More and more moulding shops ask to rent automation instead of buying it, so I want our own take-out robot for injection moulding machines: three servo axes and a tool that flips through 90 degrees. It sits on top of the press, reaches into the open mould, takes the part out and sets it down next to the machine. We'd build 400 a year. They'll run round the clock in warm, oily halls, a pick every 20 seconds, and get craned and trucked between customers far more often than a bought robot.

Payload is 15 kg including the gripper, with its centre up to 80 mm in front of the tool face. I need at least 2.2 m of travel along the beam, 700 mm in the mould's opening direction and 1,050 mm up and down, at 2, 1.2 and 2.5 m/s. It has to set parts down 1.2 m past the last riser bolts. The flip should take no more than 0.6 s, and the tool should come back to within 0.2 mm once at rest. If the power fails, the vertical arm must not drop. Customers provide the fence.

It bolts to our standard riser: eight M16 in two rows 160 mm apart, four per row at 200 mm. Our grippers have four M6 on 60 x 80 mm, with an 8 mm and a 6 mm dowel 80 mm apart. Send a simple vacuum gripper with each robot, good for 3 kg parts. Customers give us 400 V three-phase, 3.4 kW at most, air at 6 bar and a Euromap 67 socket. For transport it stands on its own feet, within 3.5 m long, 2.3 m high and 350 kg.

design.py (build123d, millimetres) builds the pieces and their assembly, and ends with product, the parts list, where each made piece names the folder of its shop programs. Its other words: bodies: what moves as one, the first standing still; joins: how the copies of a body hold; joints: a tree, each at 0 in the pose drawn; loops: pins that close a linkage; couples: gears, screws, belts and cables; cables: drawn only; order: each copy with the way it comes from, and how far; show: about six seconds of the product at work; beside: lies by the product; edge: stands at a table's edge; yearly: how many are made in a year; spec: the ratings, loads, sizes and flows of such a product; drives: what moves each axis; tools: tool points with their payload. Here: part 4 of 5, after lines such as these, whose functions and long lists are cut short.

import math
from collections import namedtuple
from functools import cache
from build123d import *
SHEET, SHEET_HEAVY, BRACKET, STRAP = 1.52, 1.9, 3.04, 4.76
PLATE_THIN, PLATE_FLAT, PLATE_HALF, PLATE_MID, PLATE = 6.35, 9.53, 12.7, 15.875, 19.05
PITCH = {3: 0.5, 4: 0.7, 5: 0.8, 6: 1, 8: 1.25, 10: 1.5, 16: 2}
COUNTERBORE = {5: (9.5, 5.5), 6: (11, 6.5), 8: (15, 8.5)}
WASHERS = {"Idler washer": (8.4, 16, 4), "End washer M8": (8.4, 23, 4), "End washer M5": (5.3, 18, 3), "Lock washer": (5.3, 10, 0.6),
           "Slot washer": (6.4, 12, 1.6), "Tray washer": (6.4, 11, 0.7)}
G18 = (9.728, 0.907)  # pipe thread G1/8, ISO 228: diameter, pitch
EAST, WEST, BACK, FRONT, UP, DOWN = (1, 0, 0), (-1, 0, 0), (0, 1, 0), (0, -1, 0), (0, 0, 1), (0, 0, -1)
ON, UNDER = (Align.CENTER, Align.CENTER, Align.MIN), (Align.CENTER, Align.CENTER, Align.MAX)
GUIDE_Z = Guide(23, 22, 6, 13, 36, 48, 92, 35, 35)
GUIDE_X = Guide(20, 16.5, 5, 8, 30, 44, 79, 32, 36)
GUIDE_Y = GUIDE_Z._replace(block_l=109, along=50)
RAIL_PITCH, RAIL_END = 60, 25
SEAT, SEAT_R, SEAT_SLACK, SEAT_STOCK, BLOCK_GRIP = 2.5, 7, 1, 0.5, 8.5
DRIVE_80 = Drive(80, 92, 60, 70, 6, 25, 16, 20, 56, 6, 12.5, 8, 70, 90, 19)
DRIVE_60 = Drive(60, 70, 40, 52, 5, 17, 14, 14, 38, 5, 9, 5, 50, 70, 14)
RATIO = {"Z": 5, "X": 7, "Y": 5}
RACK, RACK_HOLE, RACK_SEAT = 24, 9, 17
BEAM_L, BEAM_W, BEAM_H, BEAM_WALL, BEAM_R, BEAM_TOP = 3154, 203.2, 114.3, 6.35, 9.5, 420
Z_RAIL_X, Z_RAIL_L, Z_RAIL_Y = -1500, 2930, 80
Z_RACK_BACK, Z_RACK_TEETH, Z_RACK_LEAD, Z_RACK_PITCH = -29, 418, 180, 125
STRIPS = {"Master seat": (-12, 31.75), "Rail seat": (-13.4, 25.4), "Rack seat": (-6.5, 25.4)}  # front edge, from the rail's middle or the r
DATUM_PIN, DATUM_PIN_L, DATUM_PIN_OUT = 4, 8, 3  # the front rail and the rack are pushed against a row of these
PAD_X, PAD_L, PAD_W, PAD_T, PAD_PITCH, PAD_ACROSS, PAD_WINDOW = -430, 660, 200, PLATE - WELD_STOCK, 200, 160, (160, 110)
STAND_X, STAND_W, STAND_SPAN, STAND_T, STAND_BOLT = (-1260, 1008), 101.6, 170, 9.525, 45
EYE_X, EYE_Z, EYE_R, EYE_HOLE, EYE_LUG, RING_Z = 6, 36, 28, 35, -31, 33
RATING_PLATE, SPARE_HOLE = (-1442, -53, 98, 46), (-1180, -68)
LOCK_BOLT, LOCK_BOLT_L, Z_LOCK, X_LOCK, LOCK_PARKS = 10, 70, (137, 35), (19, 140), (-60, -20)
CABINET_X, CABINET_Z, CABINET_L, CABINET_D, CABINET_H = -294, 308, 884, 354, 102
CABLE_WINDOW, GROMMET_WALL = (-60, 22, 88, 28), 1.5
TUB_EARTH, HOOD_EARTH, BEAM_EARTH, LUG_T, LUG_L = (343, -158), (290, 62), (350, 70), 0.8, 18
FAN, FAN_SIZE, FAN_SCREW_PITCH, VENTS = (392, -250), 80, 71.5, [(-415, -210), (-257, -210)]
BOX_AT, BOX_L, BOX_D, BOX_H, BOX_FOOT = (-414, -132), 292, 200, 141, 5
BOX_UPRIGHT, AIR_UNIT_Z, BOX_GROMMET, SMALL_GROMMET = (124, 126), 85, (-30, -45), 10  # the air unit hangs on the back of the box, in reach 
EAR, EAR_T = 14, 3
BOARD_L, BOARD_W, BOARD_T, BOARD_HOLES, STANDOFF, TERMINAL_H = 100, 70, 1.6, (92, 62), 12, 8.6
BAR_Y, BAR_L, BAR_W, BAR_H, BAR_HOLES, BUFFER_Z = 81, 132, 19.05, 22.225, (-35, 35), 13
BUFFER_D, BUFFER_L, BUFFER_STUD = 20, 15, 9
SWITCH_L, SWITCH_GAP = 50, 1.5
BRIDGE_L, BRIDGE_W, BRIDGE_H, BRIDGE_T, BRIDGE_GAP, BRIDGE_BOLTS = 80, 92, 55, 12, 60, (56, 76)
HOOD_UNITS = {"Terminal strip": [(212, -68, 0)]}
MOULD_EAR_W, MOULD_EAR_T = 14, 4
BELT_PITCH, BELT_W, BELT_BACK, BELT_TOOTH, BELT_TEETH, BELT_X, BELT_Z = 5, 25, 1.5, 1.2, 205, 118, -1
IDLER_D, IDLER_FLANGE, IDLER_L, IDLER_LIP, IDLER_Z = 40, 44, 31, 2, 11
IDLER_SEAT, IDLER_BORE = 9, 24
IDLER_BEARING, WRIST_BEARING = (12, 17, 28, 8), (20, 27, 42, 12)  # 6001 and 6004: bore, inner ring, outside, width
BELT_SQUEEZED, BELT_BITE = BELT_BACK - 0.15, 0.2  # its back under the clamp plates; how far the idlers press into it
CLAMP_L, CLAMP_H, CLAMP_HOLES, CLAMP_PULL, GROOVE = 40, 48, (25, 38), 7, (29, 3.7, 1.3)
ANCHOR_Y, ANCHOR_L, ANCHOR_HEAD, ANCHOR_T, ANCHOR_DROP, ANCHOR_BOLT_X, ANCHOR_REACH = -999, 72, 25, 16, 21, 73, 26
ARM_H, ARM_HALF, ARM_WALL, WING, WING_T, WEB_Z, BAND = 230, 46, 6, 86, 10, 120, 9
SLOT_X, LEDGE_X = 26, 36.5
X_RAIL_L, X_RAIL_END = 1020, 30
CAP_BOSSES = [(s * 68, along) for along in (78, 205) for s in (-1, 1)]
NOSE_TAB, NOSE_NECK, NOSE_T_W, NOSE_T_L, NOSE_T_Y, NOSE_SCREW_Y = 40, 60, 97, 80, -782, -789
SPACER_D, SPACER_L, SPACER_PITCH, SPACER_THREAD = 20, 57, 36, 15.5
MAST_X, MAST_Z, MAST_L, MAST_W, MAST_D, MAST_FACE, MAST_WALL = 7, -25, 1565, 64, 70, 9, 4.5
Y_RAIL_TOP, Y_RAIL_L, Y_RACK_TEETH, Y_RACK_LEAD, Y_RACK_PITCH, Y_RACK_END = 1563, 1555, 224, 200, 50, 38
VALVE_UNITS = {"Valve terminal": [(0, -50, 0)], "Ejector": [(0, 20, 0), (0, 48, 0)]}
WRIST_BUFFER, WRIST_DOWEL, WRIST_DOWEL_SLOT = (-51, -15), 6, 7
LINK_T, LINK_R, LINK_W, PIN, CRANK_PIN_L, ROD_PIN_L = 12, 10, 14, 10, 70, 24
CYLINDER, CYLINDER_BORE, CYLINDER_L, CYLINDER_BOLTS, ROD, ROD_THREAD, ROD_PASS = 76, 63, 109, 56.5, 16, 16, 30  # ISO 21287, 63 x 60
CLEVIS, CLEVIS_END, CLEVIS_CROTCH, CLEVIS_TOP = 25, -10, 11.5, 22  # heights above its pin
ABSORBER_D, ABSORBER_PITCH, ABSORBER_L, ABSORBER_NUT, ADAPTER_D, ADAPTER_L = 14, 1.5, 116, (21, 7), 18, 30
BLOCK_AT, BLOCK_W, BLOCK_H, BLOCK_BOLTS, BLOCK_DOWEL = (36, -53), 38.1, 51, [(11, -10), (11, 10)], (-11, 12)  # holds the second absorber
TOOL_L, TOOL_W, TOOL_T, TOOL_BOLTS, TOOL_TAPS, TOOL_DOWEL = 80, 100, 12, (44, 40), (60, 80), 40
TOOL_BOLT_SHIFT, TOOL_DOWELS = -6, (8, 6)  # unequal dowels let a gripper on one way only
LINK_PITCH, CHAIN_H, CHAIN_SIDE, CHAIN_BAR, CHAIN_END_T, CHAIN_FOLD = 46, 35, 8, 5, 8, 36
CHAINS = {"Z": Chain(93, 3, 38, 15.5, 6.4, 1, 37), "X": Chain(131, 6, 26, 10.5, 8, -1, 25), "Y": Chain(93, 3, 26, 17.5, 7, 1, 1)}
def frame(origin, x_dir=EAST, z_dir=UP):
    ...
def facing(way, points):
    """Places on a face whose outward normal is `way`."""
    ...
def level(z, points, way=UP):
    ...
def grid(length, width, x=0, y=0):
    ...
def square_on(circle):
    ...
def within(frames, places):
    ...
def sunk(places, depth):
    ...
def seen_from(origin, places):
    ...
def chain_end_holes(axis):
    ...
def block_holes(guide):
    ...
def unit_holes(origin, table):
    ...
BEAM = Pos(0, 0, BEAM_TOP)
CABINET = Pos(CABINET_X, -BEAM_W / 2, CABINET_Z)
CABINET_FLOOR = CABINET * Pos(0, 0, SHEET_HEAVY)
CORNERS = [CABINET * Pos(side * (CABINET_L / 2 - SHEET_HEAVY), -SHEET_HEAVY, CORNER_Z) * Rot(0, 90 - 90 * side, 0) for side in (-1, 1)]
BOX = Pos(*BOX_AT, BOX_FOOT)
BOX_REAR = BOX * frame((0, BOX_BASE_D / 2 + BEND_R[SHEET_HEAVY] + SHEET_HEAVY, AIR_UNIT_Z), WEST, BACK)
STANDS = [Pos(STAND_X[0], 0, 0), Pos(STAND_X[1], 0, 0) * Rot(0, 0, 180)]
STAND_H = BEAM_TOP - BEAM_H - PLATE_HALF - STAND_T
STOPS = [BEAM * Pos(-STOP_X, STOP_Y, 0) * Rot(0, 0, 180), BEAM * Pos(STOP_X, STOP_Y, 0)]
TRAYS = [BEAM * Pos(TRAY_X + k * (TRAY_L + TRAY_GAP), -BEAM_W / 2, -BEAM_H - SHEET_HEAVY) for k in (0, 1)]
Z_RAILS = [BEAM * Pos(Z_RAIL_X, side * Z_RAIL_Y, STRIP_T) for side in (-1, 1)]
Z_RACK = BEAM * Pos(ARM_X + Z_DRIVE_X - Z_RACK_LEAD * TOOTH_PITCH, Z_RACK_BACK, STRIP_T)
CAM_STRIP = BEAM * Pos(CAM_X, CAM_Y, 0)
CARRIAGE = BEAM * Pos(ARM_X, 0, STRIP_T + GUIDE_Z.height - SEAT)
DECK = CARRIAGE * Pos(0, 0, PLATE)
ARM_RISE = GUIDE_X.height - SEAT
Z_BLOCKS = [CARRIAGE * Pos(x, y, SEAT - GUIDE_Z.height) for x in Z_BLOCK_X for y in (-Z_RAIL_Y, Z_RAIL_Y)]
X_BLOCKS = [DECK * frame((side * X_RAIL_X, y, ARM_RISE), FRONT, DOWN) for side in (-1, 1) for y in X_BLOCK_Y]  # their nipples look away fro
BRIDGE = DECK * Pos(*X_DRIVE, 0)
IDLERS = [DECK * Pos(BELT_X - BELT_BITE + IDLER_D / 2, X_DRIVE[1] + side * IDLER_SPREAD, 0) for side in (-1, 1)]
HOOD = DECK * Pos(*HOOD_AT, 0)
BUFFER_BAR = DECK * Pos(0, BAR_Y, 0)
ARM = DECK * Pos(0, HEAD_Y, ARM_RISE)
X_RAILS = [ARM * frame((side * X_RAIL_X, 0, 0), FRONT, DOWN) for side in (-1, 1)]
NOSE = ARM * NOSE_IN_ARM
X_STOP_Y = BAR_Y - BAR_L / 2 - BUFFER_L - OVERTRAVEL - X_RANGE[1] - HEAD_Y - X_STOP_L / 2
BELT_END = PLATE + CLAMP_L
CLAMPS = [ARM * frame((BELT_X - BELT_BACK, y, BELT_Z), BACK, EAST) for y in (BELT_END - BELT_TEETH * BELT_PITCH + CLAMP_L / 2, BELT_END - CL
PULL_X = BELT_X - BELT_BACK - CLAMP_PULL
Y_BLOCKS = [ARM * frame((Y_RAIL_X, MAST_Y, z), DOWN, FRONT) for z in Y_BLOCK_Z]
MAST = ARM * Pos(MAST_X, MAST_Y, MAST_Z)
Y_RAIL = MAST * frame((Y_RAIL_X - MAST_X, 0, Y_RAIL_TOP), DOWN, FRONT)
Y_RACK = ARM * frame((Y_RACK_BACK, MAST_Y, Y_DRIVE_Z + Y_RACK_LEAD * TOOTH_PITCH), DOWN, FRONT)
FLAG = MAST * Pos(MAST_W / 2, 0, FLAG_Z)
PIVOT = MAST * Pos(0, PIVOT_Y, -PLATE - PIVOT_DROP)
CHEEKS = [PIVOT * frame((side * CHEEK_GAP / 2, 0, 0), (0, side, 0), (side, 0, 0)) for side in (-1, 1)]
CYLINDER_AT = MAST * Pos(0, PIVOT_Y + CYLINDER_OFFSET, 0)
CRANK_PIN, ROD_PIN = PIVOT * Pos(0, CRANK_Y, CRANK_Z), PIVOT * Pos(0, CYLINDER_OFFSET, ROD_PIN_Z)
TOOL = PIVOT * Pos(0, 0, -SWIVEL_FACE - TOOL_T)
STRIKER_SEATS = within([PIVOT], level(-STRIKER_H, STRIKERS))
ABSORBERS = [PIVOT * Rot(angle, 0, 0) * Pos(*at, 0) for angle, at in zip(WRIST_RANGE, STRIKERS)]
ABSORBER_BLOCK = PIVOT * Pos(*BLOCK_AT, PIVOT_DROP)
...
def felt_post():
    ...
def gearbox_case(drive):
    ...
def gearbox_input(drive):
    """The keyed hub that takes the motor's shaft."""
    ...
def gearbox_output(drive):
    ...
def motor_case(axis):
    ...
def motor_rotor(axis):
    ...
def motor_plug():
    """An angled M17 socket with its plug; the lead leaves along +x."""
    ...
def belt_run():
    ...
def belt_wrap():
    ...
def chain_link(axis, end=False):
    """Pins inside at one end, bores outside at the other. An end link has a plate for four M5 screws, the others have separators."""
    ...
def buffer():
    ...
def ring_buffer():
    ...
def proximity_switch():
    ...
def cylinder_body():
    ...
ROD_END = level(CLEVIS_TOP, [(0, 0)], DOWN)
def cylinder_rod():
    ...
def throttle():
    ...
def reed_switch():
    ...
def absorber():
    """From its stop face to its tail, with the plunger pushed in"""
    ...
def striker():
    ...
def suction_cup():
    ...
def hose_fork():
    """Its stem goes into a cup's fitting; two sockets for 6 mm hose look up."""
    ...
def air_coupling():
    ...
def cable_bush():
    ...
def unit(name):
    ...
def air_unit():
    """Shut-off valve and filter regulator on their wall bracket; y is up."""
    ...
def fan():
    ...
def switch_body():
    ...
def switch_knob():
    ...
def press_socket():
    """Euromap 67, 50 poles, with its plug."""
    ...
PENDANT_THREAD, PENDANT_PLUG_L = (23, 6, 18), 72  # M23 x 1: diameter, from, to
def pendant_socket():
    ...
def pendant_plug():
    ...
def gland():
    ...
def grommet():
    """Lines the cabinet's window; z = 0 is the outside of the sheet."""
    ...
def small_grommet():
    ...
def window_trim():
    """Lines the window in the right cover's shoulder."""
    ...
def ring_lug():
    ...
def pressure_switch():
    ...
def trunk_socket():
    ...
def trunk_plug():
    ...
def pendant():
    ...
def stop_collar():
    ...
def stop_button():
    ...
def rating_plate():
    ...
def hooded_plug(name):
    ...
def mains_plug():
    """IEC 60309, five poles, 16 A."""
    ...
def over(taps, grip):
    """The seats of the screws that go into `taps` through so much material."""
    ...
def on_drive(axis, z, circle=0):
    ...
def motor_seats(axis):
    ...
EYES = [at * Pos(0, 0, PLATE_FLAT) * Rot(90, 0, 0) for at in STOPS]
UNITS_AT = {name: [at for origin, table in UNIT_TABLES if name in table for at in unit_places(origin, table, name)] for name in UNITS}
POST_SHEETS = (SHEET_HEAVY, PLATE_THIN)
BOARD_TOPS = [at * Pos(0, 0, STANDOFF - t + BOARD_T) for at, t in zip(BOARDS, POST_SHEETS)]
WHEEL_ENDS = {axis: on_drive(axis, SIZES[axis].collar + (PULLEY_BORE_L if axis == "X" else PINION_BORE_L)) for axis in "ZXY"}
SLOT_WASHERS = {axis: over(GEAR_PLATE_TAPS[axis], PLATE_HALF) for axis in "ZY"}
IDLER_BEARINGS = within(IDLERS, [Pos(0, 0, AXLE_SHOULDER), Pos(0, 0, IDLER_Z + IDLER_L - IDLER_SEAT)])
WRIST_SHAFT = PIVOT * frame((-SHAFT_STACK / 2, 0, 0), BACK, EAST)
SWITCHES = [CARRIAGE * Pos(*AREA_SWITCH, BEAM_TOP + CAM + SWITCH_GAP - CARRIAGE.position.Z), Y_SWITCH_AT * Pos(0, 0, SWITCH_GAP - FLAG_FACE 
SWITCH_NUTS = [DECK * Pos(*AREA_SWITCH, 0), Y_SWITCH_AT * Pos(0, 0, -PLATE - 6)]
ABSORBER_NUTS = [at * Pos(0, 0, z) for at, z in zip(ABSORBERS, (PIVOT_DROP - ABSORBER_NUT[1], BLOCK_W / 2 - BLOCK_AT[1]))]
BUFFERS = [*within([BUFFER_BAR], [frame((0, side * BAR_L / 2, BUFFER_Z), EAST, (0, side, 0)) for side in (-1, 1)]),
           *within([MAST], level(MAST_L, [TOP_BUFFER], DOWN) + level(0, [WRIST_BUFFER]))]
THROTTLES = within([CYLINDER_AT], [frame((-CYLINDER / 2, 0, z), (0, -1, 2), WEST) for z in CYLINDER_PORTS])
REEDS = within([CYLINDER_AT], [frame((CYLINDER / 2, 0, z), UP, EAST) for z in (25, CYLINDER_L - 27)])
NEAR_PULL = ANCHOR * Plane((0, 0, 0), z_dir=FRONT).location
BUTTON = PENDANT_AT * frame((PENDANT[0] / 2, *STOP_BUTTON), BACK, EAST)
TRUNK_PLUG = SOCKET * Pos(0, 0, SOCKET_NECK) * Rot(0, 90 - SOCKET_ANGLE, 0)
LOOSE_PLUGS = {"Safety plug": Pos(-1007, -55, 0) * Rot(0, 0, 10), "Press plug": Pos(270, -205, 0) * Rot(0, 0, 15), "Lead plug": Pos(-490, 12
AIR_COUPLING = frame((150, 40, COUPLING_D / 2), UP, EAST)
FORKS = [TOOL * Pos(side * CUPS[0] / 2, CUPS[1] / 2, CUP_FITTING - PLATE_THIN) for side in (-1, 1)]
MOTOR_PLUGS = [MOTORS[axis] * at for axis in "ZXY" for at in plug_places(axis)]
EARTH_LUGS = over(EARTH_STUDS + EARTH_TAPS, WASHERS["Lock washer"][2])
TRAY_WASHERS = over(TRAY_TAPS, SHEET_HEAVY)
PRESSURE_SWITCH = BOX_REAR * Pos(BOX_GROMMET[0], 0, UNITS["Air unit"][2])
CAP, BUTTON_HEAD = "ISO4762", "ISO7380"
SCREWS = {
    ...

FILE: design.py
    "Z chain start": (BUTTON_HEAD, 5, 8, "frame", over(END_HOLES["Z"][0], SHEET_HEAVY)),
    "z blocks": (CAP, 6, 16, "carriage", over(within(Z_BLOCKS, block_holes(GUIDE_Z)), BLOCK_GRIP)),
    "x blocks": (CAP, 5, 16, "carriage", over(within(X_BLOCKS, block_holes(GUIDE_X)), BLOCK_GRIP)),
    "Z gearbox": (CAP, 6, 16, "carriage", on_drive("Z", PLATE_HALF - COUNTERBORE[6][1], DRIVE_80.circle)),
    "Z plate": (CAP, 6, 25, "carriage", over(SLOT_WASHERS["Z"], WASHERS["Slot washer"][2])),
    "Z motor": (CAP, 6, 20, "carriage", motor_seats("Z")),
    "Z wheel": (BUTTON_HEAD, 8, 20, "Z wheel", over(WHEEL_ENDS["Z"], WASHERS["End washer M8"][2])),
    "X gearbox": (CAP, 5, 16, "carriage", on_drive("X", BRIDGE_T - COUNTERBORE[5][1], DRIVE_60.circle)),
    "X plate": (CAP, 6, 60, "carriage", over(BRIDGE_TAPS, BRIDGE_H - COUNTERBORE[6][1])),
    "X motor": (CAP, 5, 20, "carriage", motor_seats("X")),
    "X wheel": (BUTTON_HEAD, 5, 16, "X wheel", over(WHEEL_ENDS["X"], WASHERS["End washer M5"][2])),
    "idlers": (CAP, 8, 60, "carriage", over(IDLERS, AXLE_STACK + WASHERS["Idler washer"][2])),
    "buffer bar": ("ISO10642", 6, 35, "carriage", over(BAR_TAPS, BAR_H - 0.08)),
    "hood units": (BUTTON_HEAD, 4, 10, "carriage", over(unit_holes(DECK, HOOD_UNITS), EAR_T)),
    "carriage hood": (BUTTON_HEAD, 4, 10, "carriage", over(HOOD_EAR_TAPS, MOULD_EAR_T)),
    "x tray": (BUTTON_HEAD, 6, 16, "carriage", over(X_TRAY_TAPS, PLATE_THIN)),
    "chain arm": (CAP, 6, 16, "carriage", over(CHAIN_ARM_TAPS, STRAP)),
    "socket": (BUTTON_HEAD, 4, 8, "carriage", over(SOCKET_TAPS, EAR_T)),
    "Z chain end": (BUTTON_HEAD, 5, 12, "carriage", over(END_HOLES["Z"][1], STRAP)),
    "X chain start": (BUTTON_HEAD, 5, 12, "carriage", over(END_HOLES["X"][0], PLATE_THIN)),
    "x rails": (CAP, 5, 16, "arm", over(X_RAIL_HOLES, GUIDE_X.seat)),
    "y blocks": (CAP, 6, 16, "arm", over(within(Y_BLOCKS, block_holes(GUIDE_Y)), BLOCK_GRIP)),
    "head": (CAP, 8, 30, "arm", over(HEAD_TAPS, PLATE - COUNTERBORE[8][1])),
    "left cover": (BUTTON_HEAD, 4, 8, "arm", over(COVER_TAPS[-1], SHEET)),
    "right cover": (BUTTON_HEAD, 4, 8, "arm", over(COVER_TAPS[1], SHEET)),
    "x stop": (CAP, 6, 30, "arm", over(X_STOP_TAPS, PLATE_MID + BRACKET)),
    "nose": (BUTTON_HEAD, 6, 10, "arm", over(NOSE_TAPS, BRACKET)),
    "nose cap": ("TAPPING", 4.2, 13, "arm", within([NOSE], level(-BRACKET, CAP_BOSSES, DOWN))),
    "anchor": (CAP, 8, 25, "arm", over(ANCHOR_TAPS, ANCHOR_T)),
    "clamps": (CAP, 4, 12, "arm", within(CLAMPS, level(BELT_SQUEEZED + BRACKET, grid(*CLAMP_HOLES)))),
    "belt tension": (CAP, 6, 50, "arm", [NEAR_PULL]),
    "belt end": (CAP, 6, 35, "arm", within([ARM], facing(FRONT, [(PULL_X, 0, BELT_Z)]))),
    "x bracket": (CAP, 8, 75, "arm", over(SPACER_TAPS, SPACER_L + STRAP)),
    "y stop": (CAP, 8, 70, "arm", over(Y_STOP_TAP, SPACER_L)),
    "chain plate": (BUTTON_HEAD, 6, 16, "arm", over(HEAD_TOP_TAPS, STRAP)),
    "Y gearbox": (CAP, 6, 16, "arm", on_drive("Y", PLATE_HALF - COUNTERBORE[6][1], DRIVE_80.circle)),
    "Y plate": (CAP, 6, 25, "arm", over(SLOT_WASHERS["Y"], WASHERS["Slot washer"][2])),
    "Y motor": (CAP, 6, 20, "arm", motor_seats("Y")),
    "Y wheel": (BUTTON_HEAD, 8, 20, "Y wheel", over(WHEEL_ENDS["Y"], WASHERS["End washer M8"][2])),
    "X chain end": (BUTTON_HEAD, 5, 12, "arm", over(END_HOLES["X"][1], STRAP)),
    "Y chain start": (BUTTON_HEAD, 5, 12, "arm", over(END_HOLES["Y"][0], STRAP)),
    "y rail": (CAP, 6, 25, "mast", over(Y_RAIL_HOLES, GUIDE_Y.seat)),
    "y rack": (CAP, 6, 30, "mast", over(Y_RACK_HOLES, RACK_SEAT)),
    "mast cap": (CAP, 8, 35, "mast", over(MAST_TOP_TAPS, PLATE_MID)),
    "mast foot": (CAP, 8, 30, "mast", over(MAST_FOOT_TAPS, PLATE - COUNTERBORE[8][1])),
    "cheeks": (CAP, 8, 25, "mast", over(CHEEK_TAPS, PLATE - COUNTERBORE[8][1])),
    "absorber block": (CAP, 8, 25, "mast", over(BLOCK_TAPS, PLATE - COUNTERBORE[8][1])),
    "flag": (BUTTON_HEAD, 5, 10, "mast", over(FLAG_TAPS, BRACKET)),
    "cylinder": (CAP, 8, 25, "mast", over(CYLINDER_TAPS, PLATE - COUNTERBORE[8][1])),
    "angle": (BUTTON_HEAD, 5, 12, "mast", over(ANGLE_TAPS, STRAP)),
    "valve plate": (BUTTON_HEAD, 6, 12, "mast", over(VALVE_PLATE_TAPS, STRAP)),
    "valve units": (BUTTON_HEAD, 4, 8, "mast", over(unit_holes(VALVES, VALVE_UNITS), EAR_T)),
    "valve board": ("ISO7045", 3, 6, "mast", within(BOARD_TOPS[1:], level(0, grid(*BOARD_HOLES)))),
    "valve cover": (BUTTON_HEAD, 4, 10, "mast", over(VALVE_EAR_TAPS, MOULD_EAR_T)),
    "Y chain end": (BUTTON_HEAD, 5, 12, "mast", over(END_HOLES["Y"][1], PLATE_THIN)),
    "wrist shaft": (BUTTON_HEAD, 8, 20, "swivel", over([WRIST_SHAFT], SHAFT_STACK + WASHERS["End washer M8"][2])),

    "tool plate": (CAP, 6, 16, "swivel", over(SWIVEL_TAPS, TOOL_T - COUNTERBORE[6][1])),
    "gripper": (CAP, 6, 16, "swivel", over(GRIPPER_TAPS, PLATE_THIN)),
}


def screws(*size):
    return [at * screw(*size) for row in SCREWS.values() if row[:3] == size for at in row[4]]


if __name__ == "__main__":
    assembly = Compound(children=[
        BEAM * make_beam(),  # Beam-1
        *[BEAM * frame((side * BEAM_L / 2, 0, -BEAM_H / 2), BACK, (side, 0, 0)) * make_beam_end() for side in (-1, 1)],  # Beam end
        BEAM * Pos(PAD_X, 0, -BEAM_H) * make_mounting_pad(),  # Mounting pad-1
        Z_RAILS[0] * make_master_seat(),  # Master seat-1
        Z_RAILS[1] * make_rail_seat(),  # Rail seat-1
        Z_RACK * make_rack_seat(),  # Rack seat-1
        *[at * dowel(DATUM_PIN, DATUM_PIN_L) for at in sunk(RAIL_PINS + RACK_PINS, DATUM_PIN_L - DATUM_PIN_OUT)],  # Datum pin
        *[at * screw(CAP, LOCK_BOLT, LOCK_BOLT_L) for at in PARK_TAPS],  # Shipping bolt
        *[at * Pos(0, 0, STAND_H + STAND_T) * make_stand_pad() for at in STANDS],  # Stand pad
        *[at * Pos(0, side * (STAND_SPAN - STAND_T) / 2, 0) * make_stand_leg() for at in STANDS for side in (-1, 1)],  # Stand leg
        *[at * Pos(0, 0, STAND_H) * make_stand_top() for at in STANDS],  # Stand top
        *[at * Pos(0, -STAND_SPAN / 2, 0) * Rot(0, 0, 180) * make_long_foot() for at in STANDS],  # Long foot
        *[at * Pos(0, STAND_SPAN / 2, 0) * make_short_foot() for at in STANDS],  # Short foot
        *[at * make_stop_base() for at in STOPS],  # Stop base
        *[at * make_eye_plate() for at in EYES],  # Eye plate
        *[at * frame((EYE_LUG, RING_Z + 4, 0), BACK, WEST) * ring_buffer() for at in EYES],  # Ring buffer
        *[at * rail(GUIDE_Z, Z_RAIL_L, RAIL_END) for at in Z_RAILS],  # Z rail
        Z_RACK * rack(Z_RACK_TEETH, Z_RACK_PITCH / 2, Z_RACK_PITCH),  # Z rack-1
        CAM_STRIP * make_cam_strip(),  # Cam strip-1
        BEAM * frame((RATING_PLATE[0], -BEAM_W / 2, RATING_PLATE[1]), EAST, FRONT) * rating_plate(),  # Rating plate-1
        *[at * make_chain_tray() for at in TRAYS],  # Chain tray
        CABINET * make_cabinet_tub(),  # Cabinet tub-1
        *[at * make_cabinet_corner() for at in CORNERS],  # Cabinet corner
        *[at * Rot(180, 0, 0) * clinch_nut() for places in CLINCHES.values() for at in sunk(places, SHEET_HEAVY)],  # Clinch nut
        CABINET * make_cabinet_hood(),  # Cabinet hood-1
        MAIN_SWITCH_AT * switch_body(),  # Main switch-1
        MAIN_SWITCH_AT * switch_knob(),  # Main switch knob-1
        PRESS_SOCKET_AT * press_socket(),  # Press socket-1
        PENDANT_SOCKET_AT * pendant_socket(),  # Pendant socket-1
        PENDANT_SOCKET_AT * pendant_plug(),  # Pendant plug-1
        CABINET * frame((CABINET_L / 2, *CABLE_WINDOW[:2]), BACK, EAST) * grommet(),  # Grommet-1
        *[at * ring(*WASHERS["Lock washer"]) for at in EARTH_STUDS + EARTH_TAPS],  # Lock washer
        *[at * ring_lug() for at in EARTH_LUGS],  # Earth lug
        *[at * nut(5, 8, 4.7) for at in over(EARTH_LUGS[:2], LUG_T)],  # Earth nut
        *[at * ring(*WASHERS["Tray washer"]) for at in TRAY_WASHERS],  # Tray washer
        CABINET_FLOOR * Pos(*FAN, 0) * fan(),  # Fan-1
        *[at * unit("Servo drive") for at in UNITS_AT["Servo drive"]],  # Servo drive
        *[at * unit("Power supply") for at in UNITS_AT["Power supply"]],  # Power supply
        *[at * unit("Mains filter") for at in UNITS_AT["Mains filter"]],  # Mains filter
        *[at * unit("Controller") for at in UNITS_AT["Controller"]],  # Controller
        *[at * unit("Circuit breaker") for at in UNITS_AT["Circuit breaker"]],  # Circuit breaker
        *[at * unit("Contactor") for at in UNITS_AT["Contactor"]],  # Contactor
        *[at * unit("Safety relay") for at in UNITS_AT["Safety relay"]],  # Safety relay
        *[at * unit("Area relay") for at in UNITS_AT["Area relay"]],  # Area relay
        *[at * unit("Press interface") for at in UNITS_AT["Press interface"]],  # Press interface
        *[at * unit("Brake resistor") for at in UNITS_AT["Brake resistor"]],  # Brake resistor
        *[at * unit("Terminal strip") for at in UNITS_AT["Terminal strip"]],  # Terminal strip
        BOX_REAR * air_unit(),  # Air unit-1
        BOX_REAR * Pos(*BOX_GROMMET) * small_grommet(),  # Small grommet-1
        PRESSURE_SWITCH * pressure_switch(),  # Pressure switch-1
        *[at * unit("Valve terminal") for at in UNITS_AT["Valve terminal"]],  # Valve terminal
        *[at * unit("Ejector") for at in UNITS_AT["Ejector"]],  # Ejector
        *[at * make_io_board() for at in sunk(BOARD_TOPS, BOARD_T)],  # IO board
        *[at * ring(3, 4.2, STANDOFF) for posts, t in zip(BOARD_POSTS, POST_SHEETS) for at in sunk(posts, t)],  # Standoff
        *[at * gland() for at in GLANDS],  # Gland
        *[at * nut(25, 32, 6) for at in sunk([*GLANDS, PENDANT_SOCKET_AT], SHEET_HEAVY + 6)],  # Gland nut
        BOX * make_box_base(),  # Box base-1
        BOX * make_box_cover(),  # Box cover-1
        *[BOX * Pos(x, y, 0) * Cylinder(6, BOX_FOOT, align=UNDER) for x, y in grid(BOX_L - 40, BOX_D - 40)],  # Rubber foot
        LOOSE_PLUGS["Lead plug"] * mains_plug(),  # Lead plug-1
        LOOSE_PLUGS["Safety plug"] * hooded_plug("Safety plug"),  # Safety plug-1
        LOOSE_PLUGS["Press plug"] * hooded_plug("Press plug"),  # Press plug-1
        AIR_COUPLING * air_coupling(),  # Air coupling-1
        CARRIAGE * make_carriage_plate(),  # Carriage plate-1
        *[at * guide_block(GUIDE_Z) for at in Z_BLOCKS],  # Z block
        *[at * guide_block(GUIDE_X) for at in X_BLOCKS],  # X block
        *[at * guide_block(GUIDE_Y) for at in Y_BLOCKS],  # Y block
        *[DRIVES[axis] * make_gearbox_plate() for axis in "ZY"],  # Gearbox plate
        *[DRIVES[axis] * Pos(0, 0, DRIVE_80.collar) * make_pinion() for axis in "ZY"],  # Pinion
        *[DRIVES[axis] * gearbox_case(DRIVE_80) for axis in "ZY"],  # Gearbox 80
        *[DRIVES[axis] * gearbox_input(DRIVE_80) for axis in "ZY"],  # Gearbox 80 input
        *[DRIVES[axis] * gearbox_output(DRIVE_80) for axis in "ZY"],  # Gearbox 80 output
        DRIVES["X"] * gearbox_case(DRIVE_60),  # Gearbox 60-1
        DRIVES["X"] * gearbox_input(DRIVE_60),  # Gearbox 60 input-1
        DRIVES["X"] * gearbox_output(DRIVE_60),  # Gearbox 60 output-1
        MOTORS["Z"] * motor_case("Z"),  # Z motor-1
        ROTORS["Z"] * motor_rotor("Z"),  # Z rotor-1
        MOTORS["X"] * motor_case("X"),  # X motor-1
        ROTORS["X"] * motor_rotor("X"),  # X rotor-1
        MOTORS["Y"] * motor_case("Y"),  # Y motor-1
        ROTORS["Y"] * motor_rotor("Y"),  # Y rotor-1
        *[at * motor_plug() for at in MOTOR_PLUGS[0:2]],  # Z motor plug
        *[at * motor_plug() for at in MOTOR_PLUGS[2:4]],  # X motor plug
        *[at * motor_plug() for at in MOTOR_PLUGS[4:6]],  # Y motor plug
        *[at * felt_post() for at in FELTS],  # Felt post
        *[at * felt_wheel() for at in FELTS],  # Felt wheel
        *[at * proximity_switch() for at in SWITCHES],  # Proximity switch
        *[at * nut(12, 18, 6) for at in SWITCH_NUTS],  # Switch nut
        BUFFER_BAR * make_buffer_bar(),  # Buffer bar-1
        *[at * buffer() for at in BUFFERS],  # Buffer
        BRIDGE * make_drive_bridge(),  # Drive bridge-1
        DRIVES["X"] * Pos(0, 0, DRIVE_60.collar) * make_pulley(),  # Pulley-1
        *[at * Pos(0, 0, IDLER_Z) * make_idler() for at in IDLERS],  # Idler
        *[at * make_idler_axle() for at in IDLERS],  # Idler axle
        *[at * Pos(0, 0, IDLER_Z + IDLER_SEAT) * make_idler_sleeve() for at in IDLERS],  # Idler sleeve
        *[at * inner_ring(IDLER_BEARING) for at in IDLER_BEARINGS],  # Idler inner ring
        *[at * outer_ring(IDLER_BEARING) for at in IDLER_BEARINGS],  # Idler outer ring
        ARM * Pos(BELT_X - BELT_BACK, BELT_END - BELT_TEETH * BELT_PITCH, BELT_Z) * belt_run(),  # Belt-1
        BRIDGE * Pos(0, 0, ARM_RISE + BELT_Z) * belt_wrap(),  # Belt wrap-1
        HOOD * make_carriage_hood(),  # Carriage hood-1
        X_TRAY * make_x_chain_tray(),  # X chain tray-1
        CHAIN_ARM * make_z_chain_arm(),  # Z chain arm-1
        SOCKET * trunk_socket(),  # Trunk socket-1
        TRUNK_PLUG * trunk_plug(),  # Trunk plug-1
        PENDANT_AT * pendant(),  # Pendant-1
        BUTTON * stop_collar(),  # Stop collar-1
        BUTTON * stop_button(),  # Stop button-1
        ARM * make_arm_profile(),  # Arm profile-1
        *[at * rail(GUIDE_X, X_RAIL_L, X_RAIL_END) for at in X_RAILS],  # X rail
        ARM * make_left_cover(),  # Left cover-1
        ARM * make_right_cover(),  # Right cover-1
        ARM * window_trim(),  # Window trim-1
        *[at * cable_bush() for at in ARM_BUSHES + MAST_BUSHES],  # Cable bush
        NOSE * make_nose_plate(),  # Nose plate-1
        NOSE * make_nose_cap(),  # Nose cap-1
        *[ARM * Pos(side * SLOT_X, NOSE_SCREW_Y, ARM_H) * t_nut() for side in (-1, 1)],  # T-nut
        ARM * Pos(0, X_STOP_Y, 0) * make_x_stop_block(),  # X stop block-1
        ANCHOR * make_belt_anchor(),  # Belt anchor-1
        NEAR_PULL * Pos(0, 0, -ANCHOR_HEAD - 5.2) * nut(6, 10, 5.2),  # Lock nut-1
        *[at * make_belt_clamp() for at in CLAMPS],  # Belt clamp
        *[at * Pos(0, 0, BELT_SQUEEZED) * make_clamp_plate() for at in CLAMPS],  # Clamp plate
        *[at * make_spacer() for at in SPACER_TAPS + Y_STOP_TAP],  # Spacer
        X_BRACKET * make_x_chain_bracket(),  # X chain bracket-1
        ARM * make_head_plate(),  # Head plate-1
        *[at * dowel(5, 20) for at in sunk(HEAD_DOWELS, 10)],  # Head dowel
        Y_CHAIN_PLATE * make_y_chain_plate(),  # Y chain plate-1
        MAST * make_mast_profile(),  # Mast profile-1
        Y_RAIL * rail(GUIDE_Y, Y_RAIL_L, RAIL_END),  # Y rail-1
        Y_RACK * rack(Y_RACK_TEETH, Y_RACK_END, Y_RACK_PITCH),  # Y rack-1
        MAST * Pos(0, 0, MAST_L) * make_mast_cap(),  # Mast cap-1
        FLAG * make_switch_flag(),  # Switch flag-1
        ANGLE * make_valve_angle(),  # Valve angle-1
        VALVES * make_valve_plate(),  # Valve plate-1
        VALVES * make_valve_cover(),  # Valve cover-1
        MAST * make_wrist_plate(),  # Wrist plate-1
        *[at * make_wrist_cheek() for at in CHEEKS],  # Wrist cheek
        *[at * inner_ring(WRIST_BEARING) for at in CHEEKS],  # Wrist inner ring
        *[at * outer_ring(WRIST_BEARING) for at in CHEEKS],  # Wrist outer ring
        ABSORBER_BLOCK * make_absorber_block(),  # Absorber block-1
        *[at * dowel(WRIST_DOWEL, 16) for at in sunk(WRIST_DOWELS, 10)],  # Wrist dowel
        WRIST_SHAFT * make_wrist_shaft(),  # Wrist shaft-1
        PIVOT * make_swivel(),  # Swivel-1
        *[at * striker() for at in STRIKER_SEATS],  # Striker
        frame(CRANK_PIN.position, ROD_PIN.position - CRANK_PIN.position, EAST) * make_wrist_link(),  # Wrist link-1
        CRANK_PIN * frame((-CRANK_PIN_L / 2, 0, 0), BACK, EAST) * dowel(PIN, CRANK_PIN_L),  # Crank pin-1
        ROD_PIN * frame((-ROD_PIN_L / 2, 0, 0), BACK, EAST) * dowel(PIN, ROD_PIN_L),  # Rod pin-1
        CYLINDER_AT * cylinder_body(),  # Cylinder-1
        ROD_PIN * cylinder_rod(),  # Piston rod-1
        ROD_PIN * make_clevis(),  # Clevis-1
        ROD_PIN * frame((0, 0, CLEVIS_CROTCH), EAST, DOWN) * set_screw(10, 25),  # Clevis stud-1
        *[at * throttle() for at in THROTTLES],  # Throttle
        *[at * reed_switch() for at in REEDS],  # Reed switch
        *[at * absorber() for at in ABSORBERS],  # Shock absorber
        *[at * nut(ABSORBER_D, *ABSORBER_NUT) for at in ABSORBER_NUTS],  # Absorber nut
        TOOL * make_tool_plate(),  # Tool plate-1
        TOOL * make_gripper_plate(),  # Gripper plate-1
        sunk(GRIPPER_DOWELS, 10)[0] * dowel(TOOL_DOWELS[0], 16),  # Centring dowel-1
        sunk(GRIPPER_DOWELS, 10)[1] * dowel(TOOL_DOWELS[1], 16),  # Tool dowel-1
        *[at * suction_cup() for at in CUP_TAPS],  # Suction cup
        *[at * hose_fork() for at in FORKS],  # Hose fork
        *[at * chain_link("Z") for axis in "ZY" for at in LINKS[axis][1:-1]],  # Chain link
        *[LINKS[axis][k] * chain_link("Z", True) for axis in "ZY" for k in (0, -1)],  # Chain end link
        *[at * chain_link("X") for at in LINKS["X"][1:-1]],  # Wide chain link
        *[LINKS["X"][k] * chain_link("X", True) for k in (0, -1)],  # Wide chain end link
        *[at * ring(*WASHERS["Idler washer"]) for at in over(IDLERS, AXLE_STACK)],  # Idler washer
        *[at * ring(*WASHERS["Slot washer"]) for at in SLOT_WASHERS["Z"] + SLOT_WASHERS["Y"]],  # Slot washer
        *[at * ring(*WASHERS["End washer M8"]) for at in WHEEL_ENDS["Z"] + WHEEL_ENDS["Y"] + over([WRIST_SHAFT], SHAFT_STACK)],  # End washer M8
        WHEEL_ENDS["X"][0] * ring(*WASHERS["End washer M5"]),  # End washer M5-1
        *screws("ISO10642", 5, 25),  # Countersunk screw M5x25
        *screws("ISO10642", 6, 35),  # Countersunk screw M6x35
        *screws(CAP, 4, 12),  # Cap screw M4x12
        *screws(CAP, 4, 30),  # Cap screw M4x30
        *screws(CAP, 5, 16),  # Cap screw M5x16
        *screws(CAP, 5, 20),  # Cap screw M5x20
        *screws(CAP, 6, 16),  # Cap screw M6x16
        *screws(CAP, 6, 20),  # Cap screw M6x20
        *screws(CAP, 6, 25),  # Cap screw M6x25
        *screws(CAP, 6, 30),  # Cap screw M6x30
        *screws(CAP, 6, 35),  # Cap screw M6x35
        *screws(CAP, 6, 50),  # Cap screw M6x50
        *screws(CAP, 6, 60),  # Cap screw M6x60
        *screws(CAP, 8, 25),  # Cap screw M8x25
        *screws(CAP, 8, 30),  # Cap screw M8x30
        *screws(CAP, 8, 35),  # Cap screw M8x35
        *screws(CAP, 8, 60),  # Cap screw M8x60
        *screws(CAP, 8, 70),  # Cap screw M8x70
        *screws(CAP, 8, 75),  # Cap screw M8x75
        *screws(CAP, 10, 20),  # Cap screw M10x20
        *screws("ISO7045", 3, 6),  # Pan screw M3x6
        *screws(BUTTON_HEAD, 4, 6),  # Button screw M4x6
        *screws(BUTTON_HEAD, 4, 8),  # Button screw M4x8
        *screws(BUTTON_HEAD, 4, 10),  # Button screw M4x10
        *screws(BUTTON_HEAD, 5, 8),  # Button screw M5x8
        *screws(BUTTON_HEAD, 5, 10),  # Button screw M5x10
        *screws(BUTTON_HEAD, 5, 12),  # Button screw M5x12
        *screws(BUTTON_HEAD, 5, 16),  # Button screw M5x16
        *screws(BUTTON_HEAD, 6, 10),  # Button screw M6x10
        *screws(BUTTON_HEAD, 6, 12),  # Button screw M6x12
        *screws(BUTTON_HEAD, 6, 16),  # Button screw M6x16
        *screws(BUTTON_HEAD, 8, 20),  # Button screw M8x20
        *screws("TAPPING", 4.2, 13),  # Tapping screw 4.2x13
    ])

# ================================================================ the product
WHITE, BLACK, RED, GREY = "#e6e9ee paint", "black paint", "#8f1a26 plastic", "#9aa1a9 paint"
STEEL, STRONG_STEEL, SHEET_STEEL, ALUMINIUM, EXTRUDED = "mild steel S235", "structural steel S355", "steel DC01", "aluminium 6061-T6", "aluminium 6063-T6"
MADE = {
    (STEEL, WHITE): ["Beam", "Beam end", "Mounting pad", "Stand pad", "Master seat", "Rail seat", "Rack seat"],
    (STEEL, "blackened steel"): ["Stand leg", "Stand top", "Long foot", "Short foot"],
    (STRONG_STEEL, "blackened steel"): ["Mast cap"],
    (STEEL, BLACK): ["Stop base", "Eye plate"],
    (SHEET_STEEL, WHITE): ["Chain tray", "Cabinet tub", "Cabinet hood"],
    (SHEET_STEEL, GREY): ["Box base", "Box cover"],
    (STRONG_STEEL, WHITE): ["Cabinet corner"],
    (STRONG_STEEL, BLACK): ["Z chain arm", "X chain bracket", "Y chain plate"],
    (SHEET_STEEL, "zinc steel"): ["Nose plate", "Clamp plate", "Switch flag"],
    ("aluminium 5052-H32", WHITE): ["Left cover", "Right cover"],
    ("aluminium 5052-H32", "aluminium"): ["Valve angle", "Gripper plate"],
    (EXTRUDED, WHITE): ["Arm profile"],
    (EXTRUDED, BLACK): ["Mast profile"],
    (ALUMINIUM, BLACK): ["Carriage plate", "Head plate", "Gearbox plate", "Drive bridge", "Wrist plate", "Spacer", "X chain tray", "Valve plate"],
    (ALUMINIUM, "aluminium"): ["Cam strip", "Buffer bar", "X stop block", "Belt anchor", "Belt clamp", "Pulley", "Idler", "Wrist cheek", "Absorber block", "Swivel", "Tool plate"],
    ("case-hardening steel 16MnCr5", "steel"): ["Pinion"],
    ("steel C45", "steel"): ["Idler axle", "Idler sleeve", "Wrist shaft", "Clevis"],
    ("phosphor bronze", "bronze"): ["Wrist link"],
    ("ABS", RED): ["Nose cap", "Carriage hood", "Valve cover"],
    ("FR4", "green plastic"): ["IO board"],
}


def thread(place, d, length, male=False, pitch=None):
    """A thread that starts at `place` and runs against its z."""
    return {"male": male, "d": d, "pitch": pitch or PITCH[d], "from": list(place.position), "to": list((place * Pos(0, 0, -length)).position)}


def threads(places, d, length):
    return [thread(place, d, length) for place in places]


def bought(name, finish, material, grams, threads=()):
    return {"bought": name, "finish": finish, "material": material, "grams": grams, **({"threads": list(threads)} if threads else {})}


def gearbox(piece, drive, ratio, grams):
    name = f"planetary gearbox {drive.size}, {ratio}:1, with keyed hub, and long keyed shaft in reinforced bearings"
    taps = threads(level(0, square_on(drive.circle)), drive.screw, 12) + threads(level(-drive.length, square_on(drive.motor_circle), DOWN), drive.screw, 14)
    return {piece: bought(name, BLACK, "steel", grams[0], taps), f"{piece} input": bought(name, "steel", "steel", grams[1]),
            f"{piece} output": bought(name, "steel", "steel", grams[2], [thread(Pos(0, 0, drive.reach), drive.end_screw, 20)])}


def motor(axis, rating, grams):
    name = f"servo motor 400 V {rating} with multiturn encoder and two plugs"
    return {f"{axis} motor": bought(name, BLACK, "aluminium", grams[0]), f"{axis} rotor": bought(name, "steel", "steel", grams[1]),
            f"{axis} motor plug": bought(name, "chrome", "zinc", 90)}


def chain_pieces(prefix, axis, grams):
    name = f"energy chain with separators, pitch {LINK_PITCH}, {CHAINS[axis].width} wide"
    return {f"{prefix} link": bought(name, "black plastic", "PA6-GF30", grams),
            f"{prefix} end link": bought(name + ", end link with tie comb and brass inserts", "black plastic", "PA6-GF30", grams, threads(chain_end_holes(axis), 5, CHAIN_END_T))}


def screw_name(standard, d, length):
    return f"Tapping screw {d}x{length}" if standard == "TAPPING" else f"{dict(ISO4762='Cap', ISO7380='Button', ISO7045='Pan', ISO10642='Countersunk')[standard]} screw M{d}x{length}"


ORIGIN = Pos(0, 0, 0)
BELT = "timing belt 25 AT5, high-flex steel cords, one open length of 1280"
PENDANT_NAME = "teach pendant 24 V with touch screen, enabling switch, emergency stop and two hanging studs"
AIR_UNIT_NAME = "air service unit G1/4: lockable shut-off and venting valve, filter, regulator, gauge and pressure switch 24 V"
CYLINDER_NAME = "compact pneumatic cylinder ISO 21287, 63 x 60, with two reed switches"
PIECES = {
    **{name: {"folder": name.lower().replace(" ", "_"), "material": material, "finish": finish} for (material, finish), names in MADE.items() for name in names},
    "Z rail": bought(f"profile rail 25 x {Z_RAIL_L}", "steel", "steel", 9400),
    "X rail": bought(f"profile rail 20 x {X_RAIL_L}", "steel", "steel", 2200),
    "Y rail": bought(f"profile rail 25 x {Y_RAIL_L}", "steel", "steel", 5000),
    **{f"{axis} block": bought(f"ball guide block {size} with wipers and grease nipple", "steel", "steel", grams, threads(block_holes(guide), guide.screw, guide.screw + 3))
       for axis, size, guide, grams in (("Z", "25", GUIDE_Z, 560), ("X", "20", GUIDE_X, 340), ("Y", "25 long", GUIDE_Y, 720))},
    "Z rack": bought(f"rack module 2, 24 x 24, {Z_RACK_TEETH} teeth, hardened and ground", "blackened steel", "steel C45", 10400),
    "Y rack": bought(f"rack module 2, 24 x 24, {Y_RACK_TEETH} teeth, hardened and ground", "blackened steel", "steel C45", 5600),
    **gearbox("Gearbox 80", DRIVE_80, RATIO["Z"], (1600, 150, 450)),
    **gearbox("Gearbox 60", DRIVE_60, RATIO["X"], (680, 70, 170)),
    **motor("Z", "1 kW, 2.4 N m,", (2200, 700)), **motor("X", "0.5 kW, 1.2 N m,", (1050, 300)), **motor("Y", "1.6 kW, 3.2 N m, with 9 N m brake,", (2900, 900)),
    "Felt wheel": bought("felt oiling pinion, module 2, 17 teeth", "#d8cfb4 felt", "felt", 8),
    "Felt post": bought("axle M8 for a felt pinion", "steel", "steel", 35, [thread(ORIGIN, 8, 12, True)]),
    "Belt": bought(BELT, "#e4e0d2 plastic", "TPU", 90), "Belt wrap": bought(BELT, "#e4e0d2 plastic", "TPU", 25),
    "Idler inner ring": {"bought": "BEARING 6001"}, "Idler outer ring": {"bought": "BEARING 6001"},
    "Wrist inner ring": {"bought": "BEARING 6004"}, "Wrist outer ring": {"bought": "BEARING 6004"},
    **chain_pieces("Chain", "Z", 58), **chain_pieces("Wide chain", "X", 68),
    "Buffer": bought("polyurethane buffer 20 x 15 with M6 stud", "black rubber", "TPU", 12, [thread(ORIGIN, 6, BUFFER_STUD, True)]),
    "Ring buffer": bought("polyurethane ring buffer 42 x 22 with M6 stud", "black rubber", "TPU", 22, [thread(ORIGIN, 6, BUFFER_STUD, True)]),
    "Proximity switch": bought("inductive switch M12, 24 V, PNP, antivalent, 4 mm on all metals", "chrome", "brass", 30, [thread(Pos(0, 0, SWITCH_L), 12, SWITCH_L, True, 1)]),
    "Switch nut": {"bought": "ISO4035 M12x1"}, "Absorber nut": {"bought": "ISO4035 M14x1.5"}, "Lock nut": {"bought": "ISO4032 M6"},

    "Cylinder": bought(CYLINDER_NAME, "aluminium", "aluminium", 850, threads(level(0, grid(CYLINDER_BOLTS, CYLINDER_BOLTS), DOWN), 8, 18)
                       + [thread(at, G18[0], 6, pitch=G18[1]) for at in seen_from(CYLINDER_AT, THROTTLES)]),
    "Piston rod": bought(CYLINDER_NAME, "steel", "steel", 280, threads(ROD_END, 10, ROD_THREAD)), "Reed switch": bought(CYLINDER_NAME, "black plastic", "PA6", 5),
    "Throttle": bought("one-way throttle for the exhaust, G1/8, for 6 mm hose", "chrome", "brass", 22, [thread(ORIGIN, G18[0], 5, True, G18[1])]),
    "Shock absorber": bought("self-compensating shock absorber M14x1.5, 20 J, with fixed stop and side-load adapter for 25 degrees", "blackened steel", "steel", 115,
                             [thread(Pos(0, 0, ABSORBER_L), ABSORBER_D, ABSORBER_L - ADAPTER_L, True, ABSORBER_PITCH)]),
    "Striker": bought("hardened rest button DIN 6321, 16 x 5", "steel", "steel", 11),
    "Suction cup": bought("bellows suction cup 40 with M10x1 push-in fitting for 6 mm hose", "black rubber", "rubber NBR", 25, [thread(ORIGIN, 10, PLATE_THIN, True, 1)]),
    "Hose fork": bought("push-in Y connector with stem, for 6 mm hose", "black plastic", "PBT-GF30", 6),
    "Air coupling": bought("quick coupling plug 7.2 for 8 mm hose", "brass", "brass", 30),
    "Servo drive": bought("servo drive 400 V, 4.5 A, 13 A peak, with safe stop SS1, safe torque off, short-circuit braking and brake output", "dark grey plastic", "aluminium", 1700),
    "Power supply": bought("power supply 400 V to 24 V 10 A with four electronic fuses and a buffer for 1 s", "aluminium", "aluminium", 900),
    "Mains filter": bought("three-phase mains filter 400 V 10 A", "zinc steel", "steel", 500),
    "Controller": bought("motion controller 24 V 12 W", "dark grey plastic", "PC", 400),
    "Circuit breaker": bought("circuit breaker 400 V, 3 poles, 10 A", "light grey plastic", "PA6", 350),
    "Contactor": bought("contactor 400 V 12 A, coil 24 V", "light grey plastic", "PA6", 300),
    "Safety relay": bought("two-channel safety relay 24 V with four instant contacts and four delayed by 0.6 s", "yellow plastic", "PA6", 230),
    "Area relay": bought("two-channel safety relay 24 V for two antivalent switches, with guided contacts", "yellow plastic", "PA6", 190),
    "Press interface": bought("Euromap 67 interface 24 V on the controller's bus: 16 isolated inputs, 12 potential-free relay contacts", "dark grey plastic", "PC", 350),
    "Brake resistor": bought("brake resistor 100 ohm 200 W with thermal switch", "aluminium", "aluminium", 520),
    "Terminal strip": bought("terminal strip, 12 poles, 400 V 16 A", "light grey plastic", "PA6", 90),
    "Air unit": bought(AIR_UNIT_NAME, "light grey plastic", "aluminium", 450), "Pressure switch": bought(AIR_UNIT_NAME, "black plastic", "PA6", 20),
    "Valve terminal": bought("valve terminal 24 V with non-return inlet: one 5/3 valve with closed centre and a supply of its own, two 3/2 valves", "light grey plastic", "aluminium", 450),
    "Ejector": bought("vacuum ejector with filter, blow-off pulse and vacuum switch 24 V", "black plastic", "PA6", 90),
    "Fan": bought("fan 80 x 80 x 25, 24 V 5 W", "black plastic", "PBT-GF30", 95),
    "Main switch": bought("main switch 400 V 20 A, 3 poles, 22 mm mounting", "dark grey plastic", "PA6", 140, [thread(Pos(0, 0, 10), 22, 10 + SHEET_HEAVY, True, 1.5)]),
    "Main switch knob": bought("red handle for a main switch, 22 mm mounting", "#c8242a plastic", "PA6", 35, [thread(Pos(0, 0, 11), 22, 11, pitch=1.5)]),
    "Press socket": bought("Euromap 67 connector, 50 poles, size 32A: bulkhead housing and hood", GREY, "zinc", 450),
    "Press plug": bought("Euromap 67 plug, 50 poles, in a hood of size 32A", GREY, "zinc", 300),
    "Safety plug": bought("coded plug 24 V, 24 poles, for the fence's door switches, in a metal hood", GREY, "zinc", 260),
    "Lead plug": bought("mains plug IEC 60309, 400 V 16 A, five poles", "#c8242a plastic", "PA6", 160),
    "Pendant socket": bought("panel socket M23, 17 poles, 24 V, for a hole of M25", "chrome", "brass", 55,
                             [thread(ORIGIN, 25, 11, True, 1.5), thread(Pos(0, 0, PENDANT_THREAD[2]), PENDANT_THREAD[0], PENDANT_THREAD[2] - 4, True, 1)]),
    "Pendant plug": bought("cable plug M23, 17 poles, 24 V, with cord grip", "chrome", "brass", 110,
                           [thread(Pos(0, 0, PENDANT_THREAD[2]), PENDANT_THREAD[0], PENDANT_THREAD[2] - PENDANT_THREAD[1], pitch=1)]),
    "Trunk socket": bought("angled trunk connector 24 V 16 A with bus contacts", "black plastic", "PA6", 90),
    "Trunk plug": bought("angled trunk connector 24 V 16 A with bus contacts", "#a8403c plastic", "PA6", 110),
    "Pendant": bought(PENDANT_NAME, "#d9dbe0 plastic", "ABS", 900),
    "Stop collar": bought(PENDANT_NAME, "yellow plastic", "PA6", 30), "Stop button": bought(PENDANT_NAME, "#c8242a plastic", "PA6", 15),
    "Gland": bought("cable gland M25x1.5", "light grey plastic", "PA6", 20, [thread(ORIGIN, 25, 11, True, 1.5)]),
    "Gland nut": bought("gland nut M25x1.5", "light grey plastic", "PA6", 4, [thread(Pos(0, 0, 6), 25, 6, pitch=1.5)]),
    "Rating plate": bought("self-adhesive aluminium rating plate", "aluminium", "aluminium", 4),
    "T-nut": bought("T-nut M6 for an 8 mm slot", "zinc steel", "steel", 14, [thread(Pos(0, 0, -0.5), 6, 8.2)]),
    "Standoff": {"bought": f"STANDOFF M3x{STANDOFF}"}, "Rubber foot": {"bought": f"FOOT 12x{BOX_FOOT}"}, "Datum pin": {"bought": f"ISO2338 {DATUM_PIN}x{DATUM_PIN_L}"},
    "Clevis stud": {"bought": "ISO4026 M10x25"}, "Clinch nut": {"bought": "CLINCH M4"}, "Slot washer": {"bought": "ISO7089 M6"},
    "Head dowel": {"bought": "ISO2338 5x20"}, "Tool dowel": {"bought": "ISO2338 6x16"}, "Centring dowel": {"bought": "ISO2338 8x16"}, "Wrist dowel": {"bought": "ISO2338 6x16"},
    "Crank pin": {"bought": f"ISO2338 {PIN}x{CRANK_PIN_L}"}, "Rod pin": {"bought": f"ISO2338 {PIN}x{ROD_PIN_L}"},
    "Shipping bolt": bought("cap screw M10x70, 10.9, threaded to its head, painted red", "#c8242a paint", "steel", 50, [thread(ORIGIN, LOCK_BOLT, LOCK_BOLT_L, True)]),
    "Tray washer": bought("serrated lock washer DIN 6798 A 6.4", "zinc steel", "steel", 0.4),
    "Idler washer": bought("hardened thick washer 8.4 x 16 x 4", "blackened steel", "steel C45", 4.5),
    "End washer M8": bought("hardened washer DIN 6340, 8.4 x 23 x 4", "blackened steel", "steel C45", 11),
    "End washer M5": bought("hardened shaft end washer 5.3 x 18 x 3", "blackened steel", "steel C45", 5.5),
    "Lock washer": bought("serrated lock washer DIN 6798 A 5.3", "zinc steel", "steel", 0.3), "Earth nut": {"bought": "ISO4032 M5"},
    "Earth lug": bought("ring lug M5 for 4 mm2, tinned", "zinc steel", "copper", 1.5),
    "Grommet": bought("edge grommet for a window of 88 x 28", "black rubber", "rubber EPDM", 4),
    "Small grommet": bought("grommet for a hole of 10 and a lead of 4", "black rubber", "rubber EPDM", 0.5),
    "Window trim": bought("edge trim for sheet of 1.5, cut to length", "black rubber", "rubber EPDM", 4),
    "Cable bush": bought("ribbed push-in cable bush for a hole of 25", "black plastic", "PA6", 1),
    **{screw_name(*row[:3]): {"bought": f"{row[0]} {'' if row[0] == 'TAPPING' else 'M'}{row[1]}x{row[2]}"} for row in SCREWS.values()},
}
PIECES["Wrist plate"]["threads"] = [thread(at, ABSORBER_D, PLATE, pitch=ABSORBER_PITCH) for at in seen_from(MAST, ABSORBER_TAPS[:1])]
PIECES["Absorber block"]["threads"] = [thread(at, ABSORBER_D, BLOCK_W, pitch=ABSORBER_PITCH) for at in seen_from(ABSORBER_BLOCK, ABSORBER_TAPS[1:])]
PIECES["Cap screw M6x30"]["finish"] = "zinc steel"


def named(piece, *numbers):
    return [f"{piece}-{number}" for number in numbers or (1,)]


def every(piece, count):
    return named(piece, *range(1, count + 1))


def firsts(*pieces):
    return [f"{piece}-1" for piece in pieces]


def screws_of(name):
    sets = list(SCREWS)
    before = sum(len(SCREWS[other][4]) for other in sets[:sets.index(name)] if SCREWS[other][:3] == SCREWS[name][:3])
    return named(screw_name(*SCREWS[name][:3]), *range(before + 1, before + 1 + len(SCREWS[name][4])))


def gearbox_of(axis, part=""):
    return f"Gearbox {SIZES[axis].size}{part}-{1 + (axis == 'Y')}"


def motor_of(axis):
    return [f"{axis} motor-1", *every(f"{axis} motor plug", 2)]


def chain_copies(axis):
    prefix, count = "Wide chain" if axis == "X" else "Chain", CHAINS[axis].links - 2
    before, ends = (CHAINS["Z"].links - 2, 2) if axis == "Y" else (0, 0)
    return [f"{prefix} end link-{ends + 1}", *named(f"{prefix} link", *range(before + 1, before + count + 1)), f"{prefix} end link-{ends + 2}"]


CARRIES = {"Z": ("frame", "carriage"), "X": ("carriage", "arm"), "Y": ("arm", "mast")}
CHAIN_BODIES = {axis: [CARRIES[axis][0], *[f"{axis} chain {k}" for k in range(1, CHAINS[axis].links - 1)], CARRIES[axis][1]] for axis in "ZXY"}
WHEELS = {"Z": ("Pinion-1", "End washer M8-1"), "X": ("Pulley-1", "End washer M5-1"), "Y": ("Pinion-2", "End washer M8-2")}
BODIES = {
    "frame": ["Beam-1"],
    "carriage": [*firsts("Carriage plate", "Gearbox plate", "Drive bridge", "Felt post", "Proximity switch", "Switch nut", "Buffer bar", "Belt wrap", "Carriage hood",
                         "X chain tray", "Z chain arm", "Trunk socket", "Trunk plug"),
                 *every("Z block", 4), *every("X block", 4), gearbox_of("Z"), gearbox_of("X"), *motor_of("Z"), *motor_of("X"), *every("Buffer", 2),
                 *every("Idler axle", 2), *every("Idler sleeve", 2), *every("Idler inner ring", 4), *every("Idler washer", 2), *every("Slot washer", 4), "Terminal strip-2",
                 "Lock washer-4", "Earth lug-4"],
    "pendant": firsts("Pendant", "Stop collar", "Stop button"),
    "arm": [*firsts("Arm profile", "Left cover", "Right cover", "Nose plate", "Nose cap", "X stop block", "Belt", "Belt anchor", "Lock nut", "X chain bracket", "Head plate", "Y chain plate"),
            *every("X rail", 2), *every("T-nut", 2), *every("Belt clamp", 2), *every("Clamp plate", 2), *every("Spacer", 3), *every("Head dowel", 2), *every("Y block", 2),
            "Gearbox plate-2", gearbox_of("Y"), *motor_of("Y"), "Felt post-2", "Proximity switch-2", "Switch nut-2", *named("Slot washer", 5, 6, 7, 8), "Window trim-1", *every("Cable bush", 4),
            "Lock washer-5", "Earth lug-5"],
    "mast": [*firsts("Mast profile", "Y rail", "Y rack", "Mast cap", "Switch flag", "Valve angle", "Valve plate", "Valve cover", "Valve terminal", "Wrist plate", "Absorber block", "Cylinder"),
             *named("Buffer", 3, 4), *every("Ejector", 2), "IO board-2", *named("Standoff", 5, 6, 7, 8), *every("Wrist cheek", 2), *every("Wrist outer ring", 2), *every("Wrist dowel", 5),
             *every("Throttle", 2), *every("Reed switch", 2), *every("Shock absorber", 2), *every("Absorber nut", 2), *named("Cable bush", 5, 6)],
    "swivel": [*firsts("Swivel", "Wrist shaft", "Crank pin", "Tool plate", "Centring dowel", "Tool dowel", "Gripper plate"), "End washer M8-3", *every("Wrist inner ring", 2),
               *every("Striker", 2), *every("Suction cup", 4), *every("Hose fork", 2)],
    "rod": firsts("Piston rod", "Clevis stud", "Clevis", "Rod pin"),
    "link": firsts("Wrist link"),
    **{f"{axis} wheel": [gearbox_of(axis, " output"), *WHEELS[axis]] for axis in "ZXY"},
    **{f"{axis} rotor": [f"{axis} rotor-1", gearbox_of(axis, " input")] for axis in "ZXY"},
    **{f"{axis} felt": named("Felt wheel", k) for k, axis in enumerate("ZY", 1)},
    **{f"idler {k}": [f"Idler-{k}", *named("Idler outer ring", 2 * k - 1, 2 * k)] for k in (1, 2)},
}
for set_name, row in SCREWS.items():
    BODIES[row[3]] += screws_of(set_name)
for chain_axis in "ZXY":
    for body_name, copy in zip(CHAIN_BODIES[chain_axis], chain_copies(chain_axis)):
        BODIES.setdefault(body_name, []).append(copy)

CLINCH_NUTS = {"Cabinet tub": every("Clinch nut", len(CLINCHES["Cabinet tub"])),
               "Box base": every("Clinch nut", sum(map(len, CLINCHES.values())))[len(CLINCHES["Cabinet tub"]):]}
SEAT_STRIPS, DATUM_PINS = firsts(*STRIPS), every("Datum pin", len(RAIL_PINS + RACK_PINS))
